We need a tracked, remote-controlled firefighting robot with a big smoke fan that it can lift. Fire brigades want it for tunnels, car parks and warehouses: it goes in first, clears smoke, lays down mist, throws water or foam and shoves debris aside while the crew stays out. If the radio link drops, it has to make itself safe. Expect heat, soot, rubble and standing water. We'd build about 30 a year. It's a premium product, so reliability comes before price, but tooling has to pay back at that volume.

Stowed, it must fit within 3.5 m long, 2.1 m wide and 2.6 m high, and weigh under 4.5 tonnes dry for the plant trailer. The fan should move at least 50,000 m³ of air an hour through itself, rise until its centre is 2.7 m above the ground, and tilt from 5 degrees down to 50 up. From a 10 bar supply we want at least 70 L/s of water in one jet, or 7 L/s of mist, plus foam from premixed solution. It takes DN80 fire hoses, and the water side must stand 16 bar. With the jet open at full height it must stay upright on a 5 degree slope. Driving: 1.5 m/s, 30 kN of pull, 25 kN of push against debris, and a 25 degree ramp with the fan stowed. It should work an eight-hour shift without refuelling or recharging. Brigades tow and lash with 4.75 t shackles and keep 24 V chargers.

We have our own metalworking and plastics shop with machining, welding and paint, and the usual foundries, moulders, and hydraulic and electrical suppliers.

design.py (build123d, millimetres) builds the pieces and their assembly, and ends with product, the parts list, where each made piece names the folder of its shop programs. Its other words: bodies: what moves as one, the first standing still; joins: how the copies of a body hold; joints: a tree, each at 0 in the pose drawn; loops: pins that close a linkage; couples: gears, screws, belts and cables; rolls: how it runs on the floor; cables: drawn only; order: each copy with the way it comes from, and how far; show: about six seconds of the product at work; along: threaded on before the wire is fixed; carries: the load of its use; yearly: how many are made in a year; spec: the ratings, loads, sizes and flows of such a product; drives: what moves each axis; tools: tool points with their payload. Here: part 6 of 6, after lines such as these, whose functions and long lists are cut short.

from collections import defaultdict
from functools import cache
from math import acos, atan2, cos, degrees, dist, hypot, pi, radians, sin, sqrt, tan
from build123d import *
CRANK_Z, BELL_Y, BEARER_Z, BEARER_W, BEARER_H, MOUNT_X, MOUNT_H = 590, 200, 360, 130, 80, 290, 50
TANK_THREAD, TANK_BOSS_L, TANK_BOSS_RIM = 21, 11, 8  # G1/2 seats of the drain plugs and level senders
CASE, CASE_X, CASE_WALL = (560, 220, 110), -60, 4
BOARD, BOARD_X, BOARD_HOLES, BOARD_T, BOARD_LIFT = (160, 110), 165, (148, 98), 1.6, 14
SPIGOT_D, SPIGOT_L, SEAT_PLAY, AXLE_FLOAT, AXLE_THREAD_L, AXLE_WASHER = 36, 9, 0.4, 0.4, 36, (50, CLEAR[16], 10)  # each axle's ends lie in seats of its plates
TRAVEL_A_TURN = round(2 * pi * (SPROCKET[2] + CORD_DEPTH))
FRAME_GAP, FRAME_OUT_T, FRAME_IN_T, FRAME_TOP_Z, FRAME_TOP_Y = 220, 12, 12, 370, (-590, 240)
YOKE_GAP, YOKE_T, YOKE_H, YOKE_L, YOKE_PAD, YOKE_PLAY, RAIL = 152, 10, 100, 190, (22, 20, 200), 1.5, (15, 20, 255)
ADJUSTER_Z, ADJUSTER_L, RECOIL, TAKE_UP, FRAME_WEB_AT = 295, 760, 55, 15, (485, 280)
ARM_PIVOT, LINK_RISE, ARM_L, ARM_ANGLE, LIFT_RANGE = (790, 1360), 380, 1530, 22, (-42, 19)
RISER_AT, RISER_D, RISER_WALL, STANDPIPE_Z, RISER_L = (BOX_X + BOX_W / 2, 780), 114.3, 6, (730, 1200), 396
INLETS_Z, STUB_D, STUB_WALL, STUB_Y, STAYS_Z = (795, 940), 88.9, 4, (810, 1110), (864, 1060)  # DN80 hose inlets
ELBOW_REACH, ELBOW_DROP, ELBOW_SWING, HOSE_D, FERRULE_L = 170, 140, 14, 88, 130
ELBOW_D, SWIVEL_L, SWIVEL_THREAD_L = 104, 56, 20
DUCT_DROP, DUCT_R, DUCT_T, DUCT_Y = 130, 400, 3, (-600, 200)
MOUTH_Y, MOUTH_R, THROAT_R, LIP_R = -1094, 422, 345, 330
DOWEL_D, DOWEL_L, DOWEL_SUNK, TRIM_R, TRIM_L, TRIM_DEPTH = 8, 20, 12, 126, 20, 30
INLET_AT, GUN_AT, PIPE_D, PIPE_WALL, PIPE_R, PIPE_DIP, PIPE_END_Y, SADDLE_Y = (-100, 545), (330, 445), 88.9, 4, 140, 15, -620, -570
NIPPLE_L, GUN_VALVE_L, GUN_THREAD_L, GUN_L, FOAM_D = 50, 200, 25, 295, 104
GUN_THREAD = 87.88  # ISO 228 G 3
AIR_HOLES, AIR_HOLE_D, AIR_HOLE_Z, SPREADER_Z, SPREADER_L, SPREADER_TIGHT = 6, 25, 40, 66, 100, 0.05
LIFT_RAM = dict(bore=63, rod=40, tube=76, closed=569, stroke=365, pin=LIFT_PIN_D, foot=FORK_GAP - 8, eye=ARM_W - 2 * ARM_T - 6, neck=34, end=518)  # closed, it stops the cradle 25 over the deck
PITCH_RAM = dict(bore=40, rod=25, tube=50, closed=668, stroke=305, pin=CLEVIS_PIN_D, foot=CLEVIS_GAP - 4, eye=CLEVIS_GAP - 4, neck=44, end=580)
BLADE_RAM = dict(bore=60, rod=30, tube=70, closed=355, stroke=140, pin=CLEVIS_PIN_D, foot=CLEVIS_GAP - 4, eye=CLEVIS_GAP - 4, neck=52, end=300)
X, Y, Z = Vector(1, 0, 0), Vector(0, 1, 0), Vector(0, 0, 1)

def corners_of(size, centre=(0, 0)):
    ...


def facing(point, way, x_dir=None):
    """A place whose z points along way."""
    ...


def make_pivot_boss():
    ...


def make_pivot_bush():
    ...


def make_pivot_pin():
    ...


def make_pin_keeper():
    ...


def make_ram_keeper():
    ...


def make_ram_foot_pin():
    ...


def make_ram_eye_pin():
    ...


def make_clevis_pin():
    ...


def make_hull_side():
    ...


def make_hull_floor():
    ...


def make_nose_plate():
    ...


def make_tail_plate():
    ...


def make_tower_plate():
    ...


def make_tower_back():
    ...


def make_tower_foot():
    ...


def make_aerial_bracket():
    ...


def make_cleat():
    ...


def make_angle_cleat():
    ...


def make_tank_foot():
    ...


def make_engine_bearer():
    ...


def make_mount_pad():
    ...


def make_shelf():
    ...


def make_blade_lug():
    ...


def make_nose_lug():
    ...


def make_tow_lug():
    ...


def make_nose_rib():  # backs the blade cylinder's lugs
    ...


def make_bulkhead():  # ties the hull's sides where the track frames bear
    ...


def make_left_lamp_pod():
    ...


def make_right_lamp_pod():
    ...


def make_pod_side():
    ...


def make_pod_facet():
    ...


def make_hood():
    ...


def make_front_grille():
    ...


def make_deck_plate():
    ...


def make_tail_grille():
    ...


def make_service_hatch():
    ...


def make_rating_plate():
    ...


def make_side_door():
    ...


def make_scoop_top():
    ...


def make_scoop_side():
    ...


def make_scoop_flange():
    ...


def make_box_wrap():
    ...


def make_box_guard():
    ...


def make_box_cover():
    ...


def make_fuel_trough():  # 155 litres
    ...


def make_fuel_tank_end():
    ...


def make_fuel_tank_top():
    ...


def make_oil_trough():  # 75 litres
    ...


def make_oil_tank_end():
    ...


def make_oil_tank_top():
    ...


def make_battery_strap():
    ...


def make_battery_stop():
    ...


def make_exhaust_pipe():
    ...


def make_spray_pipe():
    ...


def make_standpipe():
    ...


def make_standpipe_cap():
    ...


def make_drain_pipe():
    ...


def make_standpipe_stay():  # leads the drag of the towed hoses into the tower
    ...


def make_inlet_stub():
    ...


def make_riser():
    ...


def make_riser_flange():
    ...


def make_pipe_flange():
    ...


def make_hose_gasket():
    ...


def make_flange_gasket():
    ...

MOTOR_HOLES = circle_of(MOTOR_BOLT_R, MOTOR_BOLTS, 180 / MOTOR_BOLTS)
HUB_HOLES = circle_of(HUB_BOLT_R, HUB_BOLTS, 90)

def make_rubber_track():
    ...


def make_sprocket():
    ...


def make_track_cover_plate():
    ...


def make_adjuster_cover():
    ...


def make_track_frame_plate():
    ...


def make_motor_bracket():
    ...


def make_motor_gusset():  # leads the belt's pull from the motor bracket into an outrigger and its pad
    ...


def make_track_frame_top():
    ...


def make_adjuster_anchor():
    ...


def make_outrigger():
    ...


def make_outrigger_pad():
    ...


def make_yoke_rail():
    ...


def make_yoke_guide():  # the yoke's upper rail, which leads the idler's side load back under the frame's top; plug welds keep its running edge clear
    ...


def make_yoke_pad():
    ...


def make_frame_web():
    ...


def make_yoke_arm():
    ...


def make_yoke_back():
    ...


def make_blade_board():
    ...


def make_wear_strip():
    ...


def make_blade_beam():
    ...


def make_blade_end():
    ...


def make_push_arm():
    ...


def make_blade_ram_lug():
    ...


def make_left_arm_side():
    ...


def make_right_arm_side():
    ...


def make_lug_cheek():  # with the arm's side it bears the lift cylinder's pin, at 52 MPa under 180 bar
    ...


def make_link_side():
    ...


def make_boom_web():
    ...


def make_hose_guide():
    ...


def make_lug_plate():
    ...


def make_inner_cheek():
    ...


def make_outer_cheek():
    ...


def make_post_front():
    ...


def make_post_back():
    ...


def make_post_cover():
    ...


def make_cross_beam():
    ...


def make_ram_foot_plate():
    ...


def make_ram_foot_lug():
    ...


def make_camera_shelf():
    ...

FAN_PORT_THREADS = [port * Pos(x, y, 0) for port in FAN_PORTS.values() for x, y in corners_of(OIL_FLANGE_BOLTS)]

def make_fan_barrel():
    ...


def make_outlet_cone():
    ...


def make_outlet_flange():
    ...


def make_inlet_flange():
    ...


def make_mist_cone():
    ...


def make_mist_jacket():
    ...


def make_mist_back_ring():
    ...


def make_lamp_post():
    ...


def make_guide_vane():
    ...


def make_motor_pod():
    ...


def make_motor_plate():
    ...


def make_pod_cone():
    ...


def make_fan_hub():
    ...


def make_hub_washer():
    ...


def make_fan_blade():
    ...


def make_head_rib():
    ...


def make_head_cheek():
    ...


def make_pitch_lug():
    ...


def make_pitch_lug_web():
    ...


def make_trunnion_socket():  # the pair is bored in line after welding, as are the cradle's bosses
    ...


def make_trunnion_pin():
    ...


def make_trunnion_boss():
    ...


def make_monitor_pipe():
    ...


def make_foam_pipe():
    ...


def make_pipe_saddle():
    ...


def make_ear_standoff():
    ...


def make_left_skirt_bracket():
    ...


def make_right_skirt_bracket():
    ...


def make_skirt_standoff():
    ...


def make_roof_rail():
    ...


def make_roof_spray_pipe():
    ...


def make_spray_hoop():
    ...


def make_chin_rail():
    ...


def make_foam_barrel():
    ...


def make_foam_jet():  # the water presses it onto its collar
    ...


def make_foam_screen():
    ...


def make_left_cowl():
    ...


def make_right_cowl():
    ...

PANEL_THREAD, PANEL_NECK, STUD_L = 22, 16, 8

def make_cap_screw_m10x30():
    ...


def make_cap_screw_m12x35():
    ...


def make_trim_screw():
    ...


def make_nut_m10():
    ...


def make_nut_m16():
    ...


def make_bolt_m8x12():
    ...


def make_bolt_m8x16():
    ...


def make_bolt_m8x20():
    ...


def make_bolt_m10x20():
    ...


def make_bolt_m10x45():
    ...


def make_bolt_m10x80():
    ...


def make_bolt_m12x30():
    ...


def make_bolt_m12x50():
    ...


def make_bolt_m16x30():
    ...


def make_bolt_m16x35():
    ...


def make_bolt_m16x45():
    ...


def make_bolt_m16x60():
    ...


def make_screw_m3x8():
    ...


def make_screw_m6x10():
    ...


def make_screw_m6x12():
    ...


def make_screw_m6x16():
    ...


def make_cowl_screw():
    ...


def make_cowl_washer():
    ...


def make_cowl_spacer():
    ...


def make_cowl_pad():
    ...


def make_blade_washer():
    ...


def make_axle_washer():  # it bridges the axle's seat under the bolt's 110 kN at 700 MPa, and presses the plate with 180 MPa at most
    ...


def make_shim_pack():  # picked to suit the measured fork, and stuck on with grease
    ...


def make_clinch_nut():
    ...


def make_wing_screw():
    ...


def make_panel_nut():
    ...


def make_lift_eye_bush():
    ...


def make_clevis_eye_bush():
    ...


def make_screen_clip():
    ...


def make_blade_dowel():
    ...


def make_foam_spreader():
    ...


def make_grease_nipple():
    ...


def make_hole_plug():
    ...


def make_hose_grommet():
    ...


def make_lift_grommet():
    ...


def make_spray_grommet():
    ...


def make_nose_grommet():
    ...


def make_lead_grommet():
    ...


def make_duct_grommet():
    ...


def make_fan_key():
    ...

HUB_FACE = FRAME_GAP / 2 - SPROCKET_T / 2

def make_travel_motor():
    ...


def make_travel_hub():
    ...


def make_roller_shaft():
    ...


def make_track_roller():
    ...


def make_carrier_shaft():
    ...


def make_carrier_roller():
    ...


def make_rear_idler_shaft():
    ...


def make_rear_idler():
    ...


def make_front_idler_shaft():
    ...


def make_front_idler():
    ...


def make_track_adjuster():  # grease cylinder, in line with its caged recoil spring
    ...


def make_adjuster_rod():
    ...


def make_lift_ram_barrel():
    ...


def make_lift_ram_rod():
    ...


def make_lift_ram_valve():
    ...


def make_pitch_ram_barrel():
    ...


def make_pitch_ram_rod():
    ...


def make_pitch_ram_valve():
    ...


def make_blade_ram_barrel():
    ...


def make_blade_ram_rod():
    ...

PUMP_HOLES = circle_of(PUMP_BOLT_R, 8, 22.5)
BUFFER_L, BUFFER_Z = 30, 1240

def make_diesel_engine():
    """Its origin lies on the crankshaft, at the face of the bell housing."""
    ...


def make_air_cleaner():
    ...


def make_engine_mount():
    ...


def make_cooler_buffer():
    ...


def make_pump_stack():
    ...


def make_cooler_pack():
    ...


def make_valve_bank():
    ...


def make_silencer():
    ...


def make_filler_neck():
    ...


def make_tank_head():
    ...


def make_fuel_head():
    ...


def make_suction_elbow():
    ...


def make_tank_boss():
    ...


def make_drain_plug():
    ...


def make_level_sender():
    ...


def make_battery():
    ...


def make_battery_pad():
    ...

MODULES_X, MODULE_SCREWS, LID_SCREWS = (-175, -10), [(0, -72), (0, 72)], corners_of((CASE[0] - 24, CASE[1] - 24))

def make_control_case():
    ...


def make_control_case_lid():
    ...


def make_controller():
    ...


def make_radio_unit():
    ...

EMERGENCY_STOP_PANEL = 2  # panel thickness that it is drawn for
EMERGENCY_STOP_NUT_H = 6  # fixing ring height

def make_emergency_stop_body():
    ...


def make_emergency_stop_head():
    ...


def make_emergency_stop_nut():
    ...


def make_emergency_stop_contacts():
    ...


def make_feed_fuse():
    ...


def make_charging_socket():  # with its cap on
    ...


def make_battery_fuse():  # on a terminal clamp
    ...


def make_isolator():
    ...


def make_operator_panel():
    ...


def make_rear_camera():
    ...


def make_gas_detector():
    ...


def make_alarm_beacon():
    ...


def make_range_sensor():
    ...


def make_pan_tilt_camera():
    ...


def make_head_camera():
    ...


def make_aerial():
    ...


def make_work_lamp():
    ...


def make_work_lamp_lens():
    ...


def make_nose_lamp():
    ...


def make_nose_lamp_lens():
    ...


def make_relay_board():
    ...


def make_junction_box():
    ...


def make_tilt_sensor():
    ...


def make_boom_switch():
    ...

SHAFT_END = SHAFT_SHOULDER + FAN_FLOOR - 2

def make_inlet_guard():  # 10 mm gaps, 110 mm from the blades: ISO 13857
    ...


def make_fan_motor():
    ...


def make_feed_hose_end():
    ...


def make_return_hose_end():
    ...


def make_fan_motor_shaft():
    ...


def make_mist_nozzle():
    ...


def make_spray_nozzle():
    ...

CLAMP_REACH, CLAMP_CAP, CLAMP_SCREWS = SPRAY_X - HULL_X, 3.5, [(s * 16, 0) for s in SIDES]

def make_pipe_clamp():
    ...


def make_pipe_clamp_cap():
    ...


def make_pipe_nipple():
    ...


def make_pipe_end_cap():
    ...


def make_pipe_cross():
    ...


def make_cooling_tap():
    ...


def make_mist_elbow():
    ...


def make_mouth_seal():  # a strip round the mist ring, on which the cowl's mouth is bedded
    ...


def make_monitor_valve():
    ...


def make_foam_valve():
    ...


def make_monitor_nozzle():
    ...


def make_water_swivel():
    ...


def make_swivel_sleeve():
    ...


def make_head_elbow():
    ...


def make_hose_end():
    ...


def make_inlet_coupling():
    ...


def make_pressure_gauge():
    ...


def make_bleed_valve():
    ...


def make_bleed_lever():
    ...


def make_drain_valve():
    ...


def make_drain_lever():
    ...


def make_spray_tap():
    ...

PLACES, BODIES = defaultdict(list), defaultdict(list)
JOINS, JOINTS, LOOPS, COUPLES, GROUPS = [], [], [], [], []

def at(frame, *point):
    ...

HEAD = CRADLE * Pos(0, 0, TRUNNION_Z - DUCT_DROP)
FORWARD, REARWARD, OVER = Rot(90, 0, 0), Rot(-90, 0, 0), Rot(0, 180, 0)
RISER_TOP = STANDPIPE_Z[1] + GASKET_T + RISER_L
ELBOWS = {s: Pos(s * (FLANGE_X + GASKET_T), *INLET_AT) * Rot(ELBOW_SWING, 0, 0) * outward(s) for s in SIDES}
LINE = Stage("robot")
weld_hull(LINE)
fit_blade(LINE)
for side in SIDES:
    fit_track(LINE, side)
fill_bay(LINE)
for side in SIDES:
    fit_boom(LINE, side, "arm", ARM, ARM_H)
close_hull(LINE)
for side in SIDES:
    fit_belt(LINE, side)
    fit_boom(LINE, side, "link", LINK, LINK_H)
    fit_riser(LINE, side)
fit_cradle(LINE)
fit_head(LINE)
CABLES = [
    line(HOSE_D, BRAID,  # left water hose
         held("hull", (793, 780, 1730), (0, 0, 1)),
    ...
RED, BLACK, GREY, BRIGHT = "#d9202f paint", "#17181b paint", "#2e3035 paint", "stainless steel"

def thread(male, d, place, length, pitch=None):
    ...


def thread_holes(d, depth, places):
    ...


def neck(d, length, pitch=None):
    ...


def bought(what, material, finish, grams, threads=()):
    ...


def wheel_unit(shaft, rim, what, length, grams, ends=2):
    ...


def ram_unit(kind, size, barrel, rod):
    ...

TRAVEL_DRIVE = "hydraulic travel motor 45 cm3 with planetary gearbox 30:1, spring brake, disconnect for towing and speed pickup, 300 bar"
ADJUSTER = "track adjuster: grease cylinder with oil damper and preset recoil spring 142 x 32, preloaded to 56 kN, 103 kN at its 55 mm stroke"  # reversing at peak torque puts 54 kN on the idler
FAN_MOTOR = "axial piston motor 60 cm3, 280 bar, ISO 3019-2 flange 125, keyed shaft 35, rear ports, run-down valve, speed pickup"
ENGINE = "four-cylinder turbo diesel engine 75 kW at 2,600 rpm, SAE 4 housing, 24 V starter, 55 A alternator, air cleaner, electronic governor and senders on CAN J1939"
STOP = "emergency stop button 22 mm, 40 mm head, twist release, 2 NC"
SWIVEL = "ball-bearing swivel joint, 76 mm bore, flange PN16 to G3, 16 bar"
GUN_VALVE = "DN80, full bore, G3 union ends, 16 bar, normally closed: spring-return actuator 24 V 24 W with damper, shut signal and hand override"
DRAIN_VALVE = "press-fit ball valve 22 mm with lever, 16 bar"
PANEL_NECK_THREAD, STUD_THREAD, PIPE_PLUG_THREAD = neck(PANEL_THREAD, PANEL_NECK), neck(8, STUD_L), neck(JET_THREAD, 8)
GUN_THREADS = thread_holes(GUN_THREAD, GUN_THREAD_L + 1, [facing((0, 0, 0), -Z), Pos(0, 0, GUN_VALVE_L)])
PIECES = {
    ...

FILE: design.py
    "Trim screw": {"bought": f"ISO4026 M12x{TRIM_L}"},
    "Nut M10": {"bought": "ISO4032 M10"},
    "Nut M16": {"bought": "ISO4032 M16"},
    "Foam spreader": bought(f"stainless grooved pin {DOWEL_D} x {SPREADER_L}, ISO 8740", "stainless steel", BRIGHT, 40),
    "Screen clip": {**bought("bore circlip DIN 472 90 x 3, groove 93.5 x 3.15, stainless", "stainless spring steel", BRIGHT, 36), "flexible": True},
    "Mouth seal": bought("self-adhesive rubber wedge profile 12 x 17", "rubber EPDM", "black rubber", 390),
    "Rubber track": bought("rubber track belt 320 x 83 x 51 with steel cords and forged cores", "rubber", "black rubber", 165000),
    "Travel motor": bought(TRAVEL_DRIVE, "cast iron", BLACK, 36000, thread_holes(16, 25, [facing((0, y, z), -X) for y, z in MOTOR_HOLES])),
    "Travel hub": bought(TRAVEL_DRIVE, "cast iron", GREY, 34000, thread_holes(16, 25, [facing((HUB_FACE, y, z), X) for y, z in HUB_HOLES])),
    **wheel_unit("Roller shaft", "Track roller", "track roller 160 mm, oil-filled bearings, face seals", FRAME_GAP, 13000),
    **wheel_unit("Carrier shaft", "Carrier roller", "carrier roller 176 mm, oil-filled bearings, face seals", FRAME_GAP + AXLE_FLOAT, 12000, ends=1),
    **wheel_unit("Rear idler shaft", "Rear idler", "idler wheel 280 mm, oil-filled bearings, face seals", FRAME_GAP, 32000),
    **wheel_unit("Front idler shaft", "Front idler", "idler wheel 350 mm, oil-filled bearings, face seals", YOKE_GAP, 42000),
    "Track adjuster": bought(ADJUSTER, "steel", BLACK, 37000, thread_holes(16, 28, [Pos(0, 0, ADJUSTER_L)])),
    "Adjuster rod": bought(ADJUSTER, "steel, hard chromed", "chrome", 4200, thread_holes(16, 28, [OVER])),
    **ram_unit("Lift", LIFT_RAM, 9500, 6500),
    **ram_unit("Pitch", PITCH_RAM, 4800, 2900),
    **ram_unit("Blade", BLADE_RAM, 4200, 2500),
    "Diesel engine": bought(ENGINE, "cast iron", "#27457a paint", 390000, thread_holes(12, 22, [facing((x, 0, z), -Y) for x, z in PUMP_HOLES])),
    "Air cleaner": bought(ENGINE, "PP", "black plastic", 4000),
    "Engine mount": bought("rubber buffer mount 75 x 50 M12, stud 37 mm and tapped hole", "steel and rubber", "black rubber", 480, neck(12, 37) + thread_holes(12, 18, [Pos(0, 0, MOUNT_H)])),
    "Cooler buffer": bought("rubber buffer mount 30 x 30 M8, two tapped holes", "steel and rubber", "black rubber", 50, thread_holes(8, 9, [OVER, Pos(0, 0, BUFFER_L)])),
    "Pump stack": bought("hydraulic pump stack: 2 x 40 cm3 travel, 56 cm3 fan, 11 cm3 gear pump, charge pump, with SAE 4 cover and coupling", "cast iron", GREY, 115000),
    "Cooler pack": bought("radiator and oil cooler pack, 70 kW", "aluminium", "aluminium", 62000),
    "Valve bank": bought("proportional valve bank, four sections, 24 V, 180 bar", "cast iron", GREY, 28000),
    "Silencer": bought("lagged oval exhaust silencer 12 L with spark arrester, 80 mm inlet, outlet cone with clamp, 2.7 kPa at 0.25 m3/s", "stainless steel", BRIGHT, 11000),
    "Filler neck": bought("weld-in filler neck with vented cap", "steel", "zinc steel", 400),
    "Tank head": bought("weld-in oil return head with filter and dip tube", "steel", "zinc steel", 1800),
    "Fuel head": bought("weld-in fuel head with a 468 mm pickup tube and a return tube", "steel", "zinc steel", 1200),
    "Suction elbow": bought("welding elbow 38 x 3 with hose tail", "steel", "steel", 280),
    "Tank boss": bought("weld-in tank boss G1/2", "steel", "steel", 220, thread_holes(TANK_THREAD, TANK_BOSS_L, [Pos(0, 0, TANK_BOSS_RIM)])),
    "Drain plug": bought("screw plug G1/2 with collar and seal, DIN 908", "steel", "zinc steel", 42, neck(TANK_THREAD, TANK_BOSS_L)),
    "Level sender": bought("level and temperature sensor G1/2 x 430, 24 V 1 W", "stainless steel", BRIGHT, 320, neck(TANK_THREAD, TANK_BOSS_L)),
    "Battery": bought("lead-acid battery 12 V 72 Ah, EN 50342-2 case L3", "PP", "black plastic", 19000),
    "Battery pad": bought("self-adhesive cellular rubber pad 60 x 16 x 6", "foam", "black rubber", 2),
    "Control case": bought("die-cast enclosure 560 x 220 x 110, IP67, with cable glands", "aluminium", "light grey paint", 3400,
                           thread_holes(6, 12, [Pos(x, y, CASE[2]) for x, y in LID_SCREWS]) + thread_holes(6, 9, [Pos(x, y, BOARD_LIFT) for x in MODULES_X for _, y in MODULE_SCREWS])
                           + thread_holes(3, 9, [Pos(x, y, BOARD_LIFT) for x, y in corners_of(BOARD_HOLES, (BOARD_X, 0))])),
    "Control case lid": bought("lid with gasket for the 560 x 220 enclosure", "aluminium", "light grey paint", 1000),
    "Controller": bought("programmable mobile controller 24 V 8 W, CAN, 16 valve outputs of 2 A", "aluminium", "aluminium", 1100),
    "Radio unit": bought("radio receiver and four-channel video transmitter 24 V 15 W, 1,000 m, CAN, with two fail-safe stop relays", "aluminium", "black anodised aluminium", 800),
    "Emergency stop body": bought(STOP, "PA6", "black plastic", 14, [thread(True, PANEL_THREAD, Pos(0, 0, -0.5), 12.5)]),
    "Emergency stop head": bought(STOP, "PA6", "red plastic", 14),
    "Emergency stop nut": bought(STOP, "PA6", "grey plastic", 4, thread_holes(PANEL_THREAD, EMERGENCY_STOP_NUT_H, [Pos(0, 0, -EMERGENCY_STOP_PANEL)])),
    "Emergency stop contacts": bought(STOP, "PA6", "grey plastic", 28),
    "Feed fuse": bought("sealed panel fuse holder with a 20 A fuse", "PA6", "black plastic", 40, PANEL_NECK_THREAD),
    "Charging socket": bought("two-pole charging socket 24 V 20 A with sealing cap and loose plug", "PA6", "black plastic", 60, PANEL_NECK_THREAD),
    "Battery fuse": bought("battery terminal clamp with a 250 A fuse and cover", "brass", "red plastic", 180),
    "Isolator": bought("battery isolator switch 24 V 250 A", "PA6", "black plastic", 250, PANEL_NECK_THREAD),
    "Operator panel": bought("operator panel with display and keys 24 V 6 W, CAN", "PC", "black plastic", 1200, PANEL_NECK_THREAD),
    "Rear camera": bought("reversing camera 24 V 2 W", "aluminium", BLACK, 180, PANEL_NECK_THREAD),
    "Gas detector": bought("multi-gas sensor 24 V 2 W", "stainless steel", BRIGHT, 450, PANEL_NECK_THREAD),
    "Alarm beacon": bought("beacon with sounder 24 V 5 W", "PC", "orange plastic", 160, PANEL_NECK_THREAD),
    "Range sensor": bought("snap-in ultrasonic range sensor 24 V 1 W", "PA6", "light grey plastic", 30),
    "Pan tilt camera": bought("pan-tilt camera 24 V 12 W", "aluminium", "#c9cbc0 paint", 2200, PANEL_NECK_THREAD),
    "Head camera": bought("bullet camera with LED ring 24 V 6 W", "stainless steel", BRIGHT, 600, STUD_THREAD),
    "Aerial": bought("whip aerial, stud mount", "PA6", "black plastic", 120, STUD_THREAD),
    "Work lamp": bought("round LED work lamp 24 V 18 W", "aluminium", BLACK, 320, STUD_THREAD),
    "Work lamp lens": bought("round LED work lamp 24 V 18 W", "PC", "white plastic", 20),
    "Nose lamp": bought("LED head lamp in a square guard 24 V 18 W", "aluminium", BLACK, 900),
    "Nose lamp lens": bought("LED head lamp in a square guard 24 V 18 W", "PC", "white plastic", 20),
    "Junction box": bought("junction box IP67 with nine keyed sockets, stud mount", "PA6", "black plastic", 160, neck(5, 5)),
    "Tilt sensor": bought("two-axis inclination sensor 24 V 1 W, CAN, on a keyed two-hole flange", "aluminium", BLACK, 100),
    "Boom switch": bought("inductive safety switch 24 V 1 W, 15 mm range", "brass", "nickel", 110, PANEL_NECK_THREAD),
    "Inlet guard": bought("wire finger guard for an 800 mm duct, 10 mm gaps", "steel", BLACK, 6000),
    "Fan motor": bought(FAN_MOTOR, "cast iron", BLACK, 22000, thread_holes(10, 20, FAN_PORT_THREADS)),
    "Feed hose end": bought("crimped hose end DN19, 90 degrees, ISO 6162-2 flange with O-ring, 420 bar", "steel", "zinc steel", 750),
    "Return hose end": bought("crimped hose end DN19, 90 degrees, long drop, ISO 6162-2 flange with O-ring, 420 bar", "steel", "zinc steel", 1050),
    "Fan motor shaft": bought(FAN_MOTOR, "steel", "steel", 2300, thread_holes(12, 28, [Pos(0, 0, SHAFT_END)])),
    "Mist nozzle": bought("hollow-cone mist nozzle G1/4, 1.5 L/min at 10 bar", "stainless steel", BRIGHT, 18, PIPE_PLUG_THREAD),
    "Spray nozzle": bought("weld-in spray nozzle, 6 mm spigot, 1.25 L/min at 10 bar", "stainless steel 304", BRIGHT, 5),
    "Pipe clamp": bought("split pipe clamp 14 mm, base with M8 stud", "stainless steel", BRIGHT, 70,
                         neck(8, STUD_L + 2) + thread_holes(6, 12.5, [Pos(x, y, CLAMP_REACH - 0.5) for x, y in CLAMP_SCREWS])),
    "Pipe clamp cap": bought("split pipe clamp 14 mm, cap", "stainless steel", BRIGHT, 20),
    "Pipe nipple": bought("welding nipple DN80, G3", "stainless steel 304", BRIGHT, 600, [thread(True, GUN_THREAD, Pos(0, 0, NIPPLE_L), GUN_THREAD_L + 5)]),
    "Pipe end cap": bought("press-fit pipe cap 14 mm", "stainless steel", BRIGHT, 30),
    "Spray tap": bought("hose nipple G1/4 x 12", "stainless steel", BRIGHT, 30, PIPE_PLUG_THREAD),
    "Cooling tap": bought("weld-in check valve DN8, metal seated, with strainer and hose tail", "stainless steel 304", BRIGHT, 110),
    "Pipe cross": bought("press-fit pipe cross 14 mm with three hose tails", "stainless steel", BRIGHT, 130),
    "Drain valve": bought(DRAIN_VALVE, "stainless steel", BRIGHT, 380),
    "Drain lever": bought(DRAIN_VALVE, "stainless steel", BRIGHT, 40),
    "Mist elbow": bought("welding elbow DN40 with hose tail", "stainless steel 304", BRIGHT, 350),
    "Monitor valve": bought("motorised ball valve " + GUN_VALVE, "stainless steel", BRIGHT, 12000, GUN_THREADS),
    "Foam valve": bought("motorised three-way ball valve with strainer, " + GUN_VALVE, "stainless steel", BRIGHT, 13500, GUN_THREADS),
    "Monitor nozzle": bought("jet and fog monitor nozzle 80 L/s at 7 bar, 76 mm waterway, G3", "aluminium", BLACK, 4200, neck(GUN_THREAD, GUN_THREAD_L)),
    "Water swivel": bought(SWIVEL, "stainless steel", GREY, 3500),
    "Swivel sleeve": bought(SWIVEL, "stainless steel", GREY, 1300, [thread(True, GUN_THREAD, Pos(0, 0, SWIVEL_L + SWIVEL_THREAD_L), SWIVEL_THREAD_L)]),
    "Head elbow": bought("elbow, 84 mm bore, socket G3 to flange PN16", "stainless steel", GREY, 7200, thread_holes(GUN_THREAD, SWIVEL_THREAD_L + 1, [facing((SWIVEL_L, 0, 0), -X)])),
    "Hose end": bought("flanged end PN16 of a steel-braided hose with a smooth 76 mm bore", "stainless steel", BRIGHT, 4200),
    "Inlet coupling": bought("weld-on fire hose coupling DN80 with check valve", "stainless steel 304", BRIGHT, 2600),
    "Pressure gauge": bought("pressure gauge 63 mm, 0 to 25 bar, G1/4 back entry", "stainless steel", BRIGHT, 200, PIPE_PLUG_THREAD),
    "Bleed valve": bought("ball valve G1/4 with lever", "brass", "nickel", 180, PIPE_PLUG_THREAD),
    "Bleed lever": bought("ball valve G1/4 with lever", "steel", "#1f9a62 plastic", 40),
}
PIECES["Foam barrel"]["threads"] = [thread(True, GUN_THREAD, Pos(0, 0, -5), GUN_THREAD_L - 5)]


def copies(name, piece):
    return [place * piece for place in PLACES[name]]


if __name__ == "__main__":
    assembly = Compound(children=[
        *copies("Hull floor", make_hull_floor()),  # Hull floor
        *copies("Nose plate", make_nose_plate()),  # Nose plate
        *copies("Hull side", make_hull_side()),  # Hull side
        *copies("Nose rib", make_nose_rib()),  # Nose rib
        *copies("Bulkhead", make_bulkhead()),  # Bulkhead
        *copies("Engine bearer", make_engine_bearer()),  # Engine bearer
        *copies("Mount pad", make_mount_pad()),  # Mount pad
        *copies("Battery stop", make_battery_stop()),  # Battery stop
        *copies("Tail plate", make_tail_plate()),  # Tail plate
        *copies("Clinch nut", make_clinch_nut()),  # Clinch nut
        *copies("Angle cleat", make_angle_cleat()),  # Angle cleat
        *copies("Nose lug", make_nose_lug()),  # Nose lug
        *copies("Blade lug", make_blade_lug()),  # Blade lug
        *copies("Tow lug", make_tow_lug()),  # Tow lug
        *copies("Left lamp pod", make_left_lamp_pod()),  # Left lamp pod
        *copies("Pod side", make_pod_side()),  # Pod side
        *copies("Pod facet", make_pod_facet()),  # Pod facet
        *copies("Tower back", make_tower_back()),  # Tower back
        *copies("Tower foot", make_tower_foot()),  # Tower foot
        *copies("Tower plate", make_tower_plate()),  # Tower plate
        *copies("Box wrap", make_box_wrap()),  # Box wrap
        *copies("Drain pipe", make_drain_pipe()),  # Drain pipe
        *copies("Standpipe", make_standpipe()),  # Standpipe
        *copies("Standpipe cap", make_standpipe_cap()),  # Standpipe cap
        *copies("Standpipe flange", make_riser_flange()),  # Standpipe flange
        *copies("Standpipe stay", make_standpipe_stay()),  # Standpipe stay
        *copies("Inlet stub", make_inlet_stub()),  # Inlet stub
        *copies("Inlet coupling", make_inlet_coupling()),  # Inlet coupling
        *copies("Cleat", make_cleat()),  # Cleat
        *copies("Right lamp pod", make_right_lamp_pod()),  # Right lamp pod
        *copies("Nose grommet", make_nose_grommet()),  # Nose grommet
        *copies("Lead grommet", make_lead_grommet()),  # Lead grommet
        *copies("Hose grommet", make_hose_grommet()),  # Hose grommet
        *copies("Lift grommet", make_lift_grommet()),  # Lift grommet
        *copies("Spray grommet", make_spray_grommet()),  # Spray grommet
        *copies("Boom switch", make_boom_switch()),  # Boom switch
        *copies("Panel nut", make_panel_nut()),  # Panel nut
        *copies("Rating plate", make_rating_plate()),  # Rating plate
        *copies("Screw M3x8", make_screw_m3x8()),  # Screw M3x8
        *copies("Blade board", make_blade_board()),  # Blade board
        *copies("Blade beam", make_blade_beam()),  # Blade beam
        *copies("Wear strip", make_wear_strip()),  # Wear strip
        *copies("Blade end", make_blade_end()),  # Blade end
        *copies("Blade ram lug", make_blade_ram_lug()),  # Blade ram lug
        *copies("Push arm", make_push_arm()),  # Push arm
        *copies("Pivot boss", make_pivot_boss()),  # Pivot boss
        *copies("Pivot bush", make_pivot_bush()),  # Pivot bush
        *copies("Shim pack", make_shim_pack()),  # Shim pack
        *copies("Tilt sensor", make_tilt_sensor()),  # Tilt sensor
        *copies("Screw M6x12", make_screw_m6x12()),  # Screw M6x12
        *copies("Pivot pin", make_pivot_pin()),  # Pivot pin
        *copies("Pin keeper", make_pin_keeper()),  # Pin keeper
        *copies("Bolt M8x16", make_bolt_m8x16()),  # Bolt M8x16
        *copies("Grease nipple", make_grease_nipple()),  # Grease nipple
        *copies("Blade ram barrel", make_blade_ram_barrel()),  # Blade ram barrel
        *copies("Blade ram rod", make_blade_ram_rod()),  # Blade ram rod
        *copies("Clevis eye bush", make_clevis_eye_bush()),  # Clevis eye bush
        *copies("Clevis pin", make_clevis_pin()),  # Clevis pin
        *copies("Ram keeper", make_ram_keeper()),  # Ram keeper
        *copies("Yoke back", make_yoke_back()),  # Yoke back
        *copies("Yoke arm", make_yoke_arm()),  # Yoke arm
        *copies("Yoke pad", make_yoke_pad()),  # Yoke pad
        *copies("Track adjuster", make_track_adjuster()),  # Track adjuster
        *copies("Adjuster rod", make_adjuster_rod()),  # Adjuster rod
        *copies("Bolt M16x45", make_bolt_m16x45()),  # Bolt M16x45
        *copies("Front idler shaft", make_front_idler_shaft()),  # Front idler shaft
        *copies("Front idler", make_front_idler()),  # Front idler
        *copies("Axle washer", make_axle_washer()),  # Axle washer
        *copies("Track frame plate", make_track_frame_plate()),  # Track frame plate
        *copies("Motor bracket", make_motor_bracket()),  # Motor bracket
        *copies("Outrigger", make_outrigger()),  # Outrigger
        *copies("Outrigger pad", make_outrigger_pad()),  # Outrigger pad
        *copies("Motor gusset", make_motor_gusset()),  # Motor gusset
        *copies("Track frame top", make_track_frame_top()),  # Track frame top
        *copies("Adjuster anchor", make_adjuster_anchor()),  # Adjuster anchor
        *copies("Frame web", make_frame_web()),  # Frame web
        *copies("Track cover plate", make_track_cover_plate()),  # Track cover plate
        *copies("Yoke guide", make_yoke_guide()),  # Yoke guide
        *copies("Yoke rail", make_yoke_rail()),  # Yoke rail
        *copies("Roller shaft", make_roller_shaft()),  # Roller shaft
        *copies("Track roller", make_track_roller()),  # Track roller
        *copies("Rear idler shaft", make_rear_idler_shaft()),  # Rear idler shaft
        *copies("Rear idler", make_rear_idler()),  # Rear idler
        *copies("Carrier shaft", make_carrier_shaft()),  # Carrier shaft
        *copies("Carrier roller", make_carrier_roller()),  # Carrier roller
        *copies("Travel motor", make_travel_motor()),  # Travel motor
        *copies("Travel hub", make_travel_hub()),  # Travel hub
        *copies("Bolt M16x35", make_bolt_m16x35()),  # Bolt M16x35
        *copies("Adjuster cover", make_adjuster_cover()),  # Adjuster cover
        *copies("Sprocket", make_sprocket()),  # Sprocket
        *copies("Bolt M16x30", make_bolt_m16x30()),  # Bolt M16x30
        *copies("Junction box", make_junction_box()),  # Junction box
        *copies("Fuel trough", make_fuel_trough()),  # Fuel trough
        *copies("Fuel tank end", make_fuel_tank_end()),  # Fuel tank end
        *copies("Fuel tank top", make_fuel_tank_top()),  # Fuel tank top
        *copies("Fuel head", make_fuel_head()),  # Fuel head
        *copies("Filler neck", make_filler_neck()),  # Filler neck
        *copies("Tank boss", make_tank_boss()),  # Tank boss
        *copies("Tank foot", make_tank_foot()),  # Tank foot
        *copies("Drain plug", make_drain_plug()),  # Drain plug
        *copies("Level sender", make_level_sender()),  # Level sender
        *copies("Valve bank", make_valve_bank()),  # Valve bank
        *copies("Oil trough", make_oil_trough()),  # Oil trough
        *copies("Oil tank end", make_oil_tank_end()),  # Oil tank end
        *copies("Oil tank top", make_oil_tank_top()),  # Oil tank top
        *copies("Tank head", make_tank_head()),  # Tank head
        *copies("Suction elbow", make_suction_elbow()),  # Suction elbow
        *copies("Battery strap", make_battery_strap()),  # Battery strap
        *copies("Battery pad", make_battery_pad()),  # Battery pad
        *copies("Battery", make_battery()),  # Battery
        *copies("Battery fuse", make_battery_fuse()),  # Battery fuse
        *copies("Bolt M8x12", make_bolt_m8x12()),  # Bolt M8x12
        *copies("Engine mount", make_engine_mount()),  # Engine mount
        *copies("Diesel engine", make_diesel_engine()),  # Diesel engine
        *copies("Air cleaner", make_air_cleaner()),  # Air cleaner
        *copies("Pump stack", make_pump_stack()),  # Pump stack
        *copies("Bolt M12x30", make_bolt_m12x30()),  # Bolt M12x30
        *copies("Cooler pack", make_cooler_pack()),  # Cooler pack
        *copies("Cooler buffer", make_cooler_buffer()),  # Cooler buffer
        *copies("Shelf", make_shelf()),  # Shelf
        *copies("Control case", make_control_case()),  # Control case
        *copies("Controller", make_controller()),  # Controller
        *copies("Screw M6x10", make_screw_m6x10()),  # Screw M6x10
        *copies("Radio unit", make_radio_unit()),  # Radio unit
        *copies("Relay board", make_relay_board()),  # Relay board
        *copies("Control case lid", make_control_case_lid()),  # Control case lid
        *copies("Silencer", make_silencer()),  # Silencer
        *copies("Isolator", make_isolator()),  # Isolator
        *copies("Operator panel", make_operator_panel()),  # Operator panel
        *copies("Rear camera", make_rear_camera()),  # Rear camera
        *copies("Gas detector", make_gas_detector()),  # Gas detector
        *copies("Alarm beacon", make_alarm_beacon()),  # Alarm beacon
        *copies("Feed fuse", make_feed_fuse()),  # Feed fuse
        *copies("Charging socket", make_charging_socket()),  # Charging socket
        *copies("Emergency stop body", make_emergency_stop_body()),  # Emergency stop body
        *copies("Emergency stop head", make_emergency_stop_head()),  # Emergency stop head
        *copies("Emergency stop nut", make_emergency_stop_nut()),  # Emergency stop nut
        *copies("Emergency stop contacts", make_emergency_stop_contacts()),  # Emergency stop contacts
        *copies("Left arm side", make_left_arm_side()),  # Left arm side
        *copies("Boom web", make_boom_web()),  # Boom web
        *copies("Lug plate", make_lug_plate()),  # Lug plate
        *copies("Lug cheek", make_lug_cheek()),  # Lug cheek
        *copies("Hose guide", make_hose_guide()),  # Hose guide
        *copies("Lift ram barrel", make_lift_ram_barrel()),  # Lift ram barrel
        *copies("Lift ram rod", make_lift_ram_rod()),  # Lift ram rod
        *copies("Lift ram valve", make_lift_ram_valve()),  # Lift ram valve
        *copies("Lift eye bush", make_lift_eye_bush()),  # Lift eye bush
        *copies("Ram foot pin", make_ram_foot_pin()),  # Ram foot pin
        *copies("Ram eye pin", make_ram_eye_pin()),  # Ram eye pin
        *copies("Right arm side", make_right_arm_side()),  # Right arm side
        *copies("Scoop top", make_scoop_top()),  # Scoop top
        *copies("Scoop side", make_scoop_side()),  # Scoop side
        *copies("Scoop flange", make_scoop_flange()),  # Scoop flange
        *copies("Hood", make_hood()),  # Hood
        *copies("Front grille", make_front_grille()),  # Front grille
        *copies("Deck plate", make_deck_plate()),  # Deck plate
        *copies("Screw M6x16", make_screw_m6x16()),  # Screw M6x16
        *copies("Service hatch", make_service_hatch()),  # Service hatch
        *copies("Wing screw", make_wing_screw()),  # Wing screw
        *copies("Exhaust pipe", make_exhaust_pipe()),  # Exhaust pipe
        *copies("Tail grille", make_tail_grille()),  # Tail grille
        *copies("Side door", make_side_door()),  # Side door
        *copies("Pipe clamp", make_pipe_clamp()),  # Pipe clamp
        *copies("Spray pipe", make_spray_pipe()),  # Spray pipe
        *copies("Spray nozzle", make_spray_nozzle()),  # Spray nozzle
        *copies("Pipe clamp cap", make_pipe_clamp_cap()),  # Pipe clamp cap
        *copies("Pipe end cap", make_pipe_end_cap()),  # Pipe end cap
        *copies("Spray tap", make_spray_tap()),  # Spray tap
        *copies("Drain valve", make_drain_valve()),  # Drain valve
        *copies("Drain lever", make_drain_lever()),  # Drain lever
        *copies("Box guard", make_box_guard()),  # Box guard
        *copies("Box cover", make_box_cover()),  # Box cover
        *copies("Aerial bracket", make_aerial_bracket()),  # Aerial bracket
        *copies("Aerial", make_aerial()),  # Aerial
        *copies("Work lamp", make_work_lamp()),  # Work lamp
        *copies("Work lamp lens", make_work_lamp_lens()),  # Work lamp lens
        *copies("Nose lamp", make_nose_lamp()),  # Nose lamp
        *copies("Nose lamp lens", make_nose_lamp_lens()),  # Nose lamp lens
        *copies("Range sensor", make_range_sensor()),  # Range sensor
        *copies("Rubber track", make_rubber_track()),  # Rubber track
        *copies("Link side", make_link_side()),  # Link side
        *copies("Riser", make_riser()),  # Riser
        *copies("Riser flange", make_riser_flange()),  # Riser flange
        *copies("Pipe flange", make_pipe_flange()),  # Pipe flange
        *copies("Pressure gauge", make_pressure_gauge()),  # Pressure gauge
        *copies("Bleed valve", make_bleed_valve()),  # Bleed valve
        *copies("Bleed lever", make_bleed_lever()),  # Bleed lever
        *copies("Flange gasket", make_flange_gasket()),  # Flange gasket
        *copies("Bolt M10x45", make_bolt_m10x45()),  # Bolt M10x45
        *copies("Nut M10", make_nut_m10()),  # Nut M10
        *copies("Hose gasket", make_hose_gasket()),  # Hose gasket
        *copies("Hose end", make_hose_end()),  # Hose end
        *copies("Cross beam", make_cross_beam()),  # Cross beam
        *copies("Inner cheek", make_inner_cheek()),  # Inner cheek
        *copies("Trunnion boss", make_trunnion_boss()),  # Trunnion boss
        *copies("Post front", make_post_front()),  # Post front
        *copies("Post back", make_post_back()),  # Post back
        *copies("Outer cheek", make_outer_cheek()),  # Outer cheek
        *copies("Post cover", make_post_cover()),  # Post cover
        *copies("Ram foot plate", make_ram_foot_plate()),  # Ram foot plate
        *copies("Ram foot lug", make_ram_foot_lug()),  # Ram foot lug
        *copies("Bolt M10x20", make_bolt_m10x20()),  # Bolt M10x20
        *copies("Camera shelf", make_camera_shelf()),  # Camera shelf

        *copies("Pan tilt camera", make_pan_tilt_camera()),  # Pan tilt camera
        *copies("Motor pod", make_motor_pod()),  # Motor pod
        *copies("Motor plate", make_motor_plate()),  # Motor plate
        *copies("Guide vane", make_guide_vane()),  # Guide vane
        *copies("Fan barrel", make_fan_barrel()),  # Fan barrel
        *copies("Inlet flange", make_inlet_flange()),  # Inlet flange
        *copies("Outlet cone", make_outlet_cone()),  # Outlet cone
        *copies("Outlet flange", make_outlet_flange()),  # Outlet flange
        *copies("Head rib", make_head_rib()),  # Head rib
        *copies("Head cheek", make_head_cheek()),  # Head cheek
        *copies("Trunnion socket", make_trunnion_socket()),  # Trunnion socket
        *copies("Pitch lug web", make_pitch_lug_web()),  # Pitch lug web
        *copies("Pitch lug", make_pitch_lug()),  # Pitch lug
        *copies("Pipe saddle", make_pipe_saddle()),  # Pipe saddle
        *copies("Monitor pipe", make_monitor_pipe()),  # Monitor pipe
        *copies("Pipe nipple", make_pipe_nipple()),  # Pipe nipple
        *copies("Cooling tap", make_cooling_tap()),  # Cooling tap
        *copies("Ear standoff", make_ear_standoff()),  # Ear standoff
        *copies("Left skirt bracket", make_left_skirt_bracket()),  # Left skirt bracket
        *copies("Skirt standoff", make_skirt_standoff()),  # Skirt standoff
        *copies("Foam pipe", make_foam_pipe()),  # Foam pipe
        *copies("Right skirt bracket", make_right_skirt_bracket()),  # Right skirt bracket
        *copies("Roof rail", make_roof_rail()),  # Roof rail
        *copies("Roof spray pipe", make_roof_spray_pipe()),  # Roof spray pipe
        *copies("Chin rail", make_chin_rail()),  # Chin rail
        *copies("Pipe cross", make_pipe_cross()),  # Pipe cross
        *copies("Duct grommet", make_duct_grommet()),  # Duct grommet
        *copies("Fan motor", make_fan_motor()),  # Fan motor
        *copies("Fan motor shaft", make_fan_motor_shaft()),  # Fan motor shaft
        *copies("Cap screw M12x35", make_cap_screw_m12x35()),  # Cap screw M12x35
        *copies("Feed hose end", make_feed_hose_end()),  # Feed hose end
        *copies("Cap screw M10x30", make_cap_screw_m10x30()),  # Cap screw M10x30
        *copies("Return hose end", make_return_hose_end()),  # Return hose end
        *copies("Pod cone", make_pod_cone()),  # Pod cone
        *copies("Fan key", make_fan_key()),  # Fan key
        *copies("Fan hub", make_fan_hub()),  # Fan hub
        *copies("Blade dowel", make_blade_dowel()),  # Blade dowel
        *copies("Fan blade", make_fan_blade()),  # Fan blade
        *copies("Blade washer", make_blade_washer()),  # Blade washer
        *copies("Bolt M12x50", make_bolt_m12x50()),  # Bolt M12x50
        *copies("Trim screw", make_trim_screw()),  # Trim screw
        *copies("Hub washer", make_hub_washer()),  # Hub washer
        *copies("Inlet guard", make_inlet_guard()),  # Inlet guard
        *copies("Bolt M8x20", make_bolt_m8x20()),  # Bolt M8x20
        *copies("Mist cone", make_mist_cone()),  # Mist cone
        *copies("Mist jacket", make_mist_jacket()),  # Mist jacket
        *copies("Mist back ring", make_mist_back_ring()),  # Mist back ring
        *copies("Mist elbow", make_mist_elbow()),  # Mist elbow
        *copies("Lamp post", make_lamp_post()),  # Lamp post
        *copies("Spray hoop", make_spray_hoop()),  # Spray hoop
        *copies("Mist nozzle", make_mist_nozzle()),  # Mist nozzle
        *copies("Mouth seal", make_mouth_seal()),  # Mouth seal
        *copies("Head camera", make_head_camera()),  # Head camera
        *copies("Monitor valve", make_monitor_valve()),  # Monitor valve
        *copies("Foam valve", make_foam_valve()),  # Foam valve
        *copies("Cowl pad", make_cowl_pad()),  # Cowl pad
        *copies("Left cowl", make_left_cowl()),  # Left cowl
        *copies("Cowl spacer", make_cowl_spacer()),  # Cowl spacer
        *copies("Cowl washer", make_cowl_washer()),  # Cowl washer
        *copies("Cowl screw", make_cowl_screw()),  # Cowl screw
        *copies("Right cowl", make_right_cowl()),  # Right cowl
        *copies("Monitor nozzle", make_monitor_nozzle()),  # Monitor nozzle
        *copies("Foam barrel", make_foam_barrel()),  # Foam barrel
        *copies("Foam jet", make_foam_jet()),  # Foam jet
        *copies("Foam spreader", make_foam_spreader()),  # Foam spreader
        *copies("Foam screen", make_foam_screen()),  # Foam screen
        *copies("Screen clip", make_screen_clip()),  # Screen clip
        *copies("Trunnion pin", make_trunnion_pin()),  # Trunnion pin
        *copies("Bolt M10x80", make_bolt_m10x80()),  # Bolt M10x80
        *copies("Hole plug", make_hole_plug()),  # Hole plug
        *copies("Pitch ram barrel", make_pitch_ram_barrel()),  # Pitch ram barrel
        *copies("Pitch ram rod", make_pitch_ram_rod()),  # Pitch ram rod
        *copies("Pitch ram valve", make_pitch_ram_valve()),  # Pitch ram valve
        *copies("Water swivel", make_water_swivel()),  # Water swivel
        *copies("Swivel sleeve", make_swivel_sleeve()),  # Swivel sleeve
        *copies("Head elbow", make_head_elbow()),  # Head elbow
        *copies("Bolt M16x60", make_bolt_m16x60()),  # Bolt M16x60
        *copies("Nut M16", make_nut_m16()),  # Nut M16
    ])

product = {
    "name": "Tracked firefighting robot with lifting smoke fan",
    "yearly": 30,
    "pieces": PIECES,
    "bodies": dict(BODIES),
    "joins": JOINS,  # stainless pipes are welded to steel with 309L filler
    "joints": JOINTS,
    "loops": LOOPS,
    "couples": COUPLES,
    "rolls": {"along": [0, -1, 0], "wheels": []},  # it runs on its belts, so no wheel touches the floor
    # Lift and pitch have two cylinders each, of which one is named; the cylinders' "brake" is their holding valve
    "drives": [
        {"joint": "left track", "by": ["Travel motor-1", "Travel hub-1"], "rated": 3750, "peak": 5400, "speed": 440, "brake": True},
        {"joint": "right track", "by": ["Travel motor-2", "Travel hub-2"], "rated": 3750, "peak": 5400, "speed": 440, "brake": True},
        {"joint": "lift", "by": ["Lift ram barrel-1", "Lift ram rod-1"], "rated": 25000, "peak": 29000, "speed": 3, "brake": True},
        {"joint": "pitch", "by": ["Pitch ram barrel-1", "Pitch ram rod-1"], "rated": 4000, "peak": 4800, "speed": 8, "brake": True},
        {"joint": "fan", "by": ["Fan motor-1", "Fan motor shaft-1"], "rated": 215, "peak": 235, "speed": 12000},  # 45 kW drive 56,000 m3/h through the duct, at 46 m/s
        {"joint": "blade", "by": ["Blade ram barrel-1", "Blade ram rod-1"], "rated": 4500, "peak": 5500, "speed": 8, "brake": True},
    ],
    "tools": [{"on": "Mist cone-1", "at": at(HEAD, 0, MOUTH_Y, 0), "payload_kg": 40}],  # it carries no load but the water in its head
    "cables": CABLES,
    "order": GROUPS + LINE.steps,
    "show": [
        {"move": {"lift": LIFT_RANGE[0], "blade": -25}, "seconds": 1.5},
        {"move": {"left track": 360, "right track": 360, "roll": TRAVEL_A_TURN}, "seconds": 1.5},
        {"move": {"lift": LIFT_RANGE[1], "blade": 0}, "light": True, "seconds": 2},
        {"move": {"pitch": 45, "left swivel": 45, "right swivel": 45, "fan": 1080}, "seconds": 1.5},
        {"move": {"pitch": 0, "left swivel": 0, "right swivel": 0, "lift": 0, "fan": 2520}, "seconds": 1.5},
    ],
    "carries": [{"on": ["Blade board-1"], "newtons": 25000, "way": [0, 1, 0]}],  # the blade's push
    "spec": {
        "grams": 4000000, "size": [3160, 1830, None], "volts": 24,
        "loads": [{"on": "Monitor nozzle-1", "newtons": 3600, "way": [0, 1, 0]}, {"on": "Foam barrel-1", "newtons": 630, "way": [0, 1, 0]},
                  {"on": "Tow lug-2", "newtons": 30000, "way": [0, 1, 0]}, {"in": "Riser-1", "bar": 16}, {"in": "Monitor pipe-1", "bar": 16}],
        "flows": [
            {"of": "air", "in": at(HEAD, 0, DUCT_Y[1] - 20, 270), "out": at(HEAD, 0, MOUTH_Y + 20, 0)},
            {"of": "water", "bar": 10, "in": [RISER_AT[0], STUB_Y[1] + 50, INLETS_Z[0]], "out": [*RISER_AT, RISER_TOP + FERRULE_L - 20], "bore": 72},
            {"of": "water", "bar": 10, "in": at(HEAD * ELBOWS[1], ELBOW_REACH, 0, 20 - ELBOW_DROP - FERRULE_L), "out": at(HEAD, GUN_AT[0], PIPE_END_Y - 2 * GUN_VALVE_L, GUN_AT[1]), "bore": 72},
        ],
    },
}
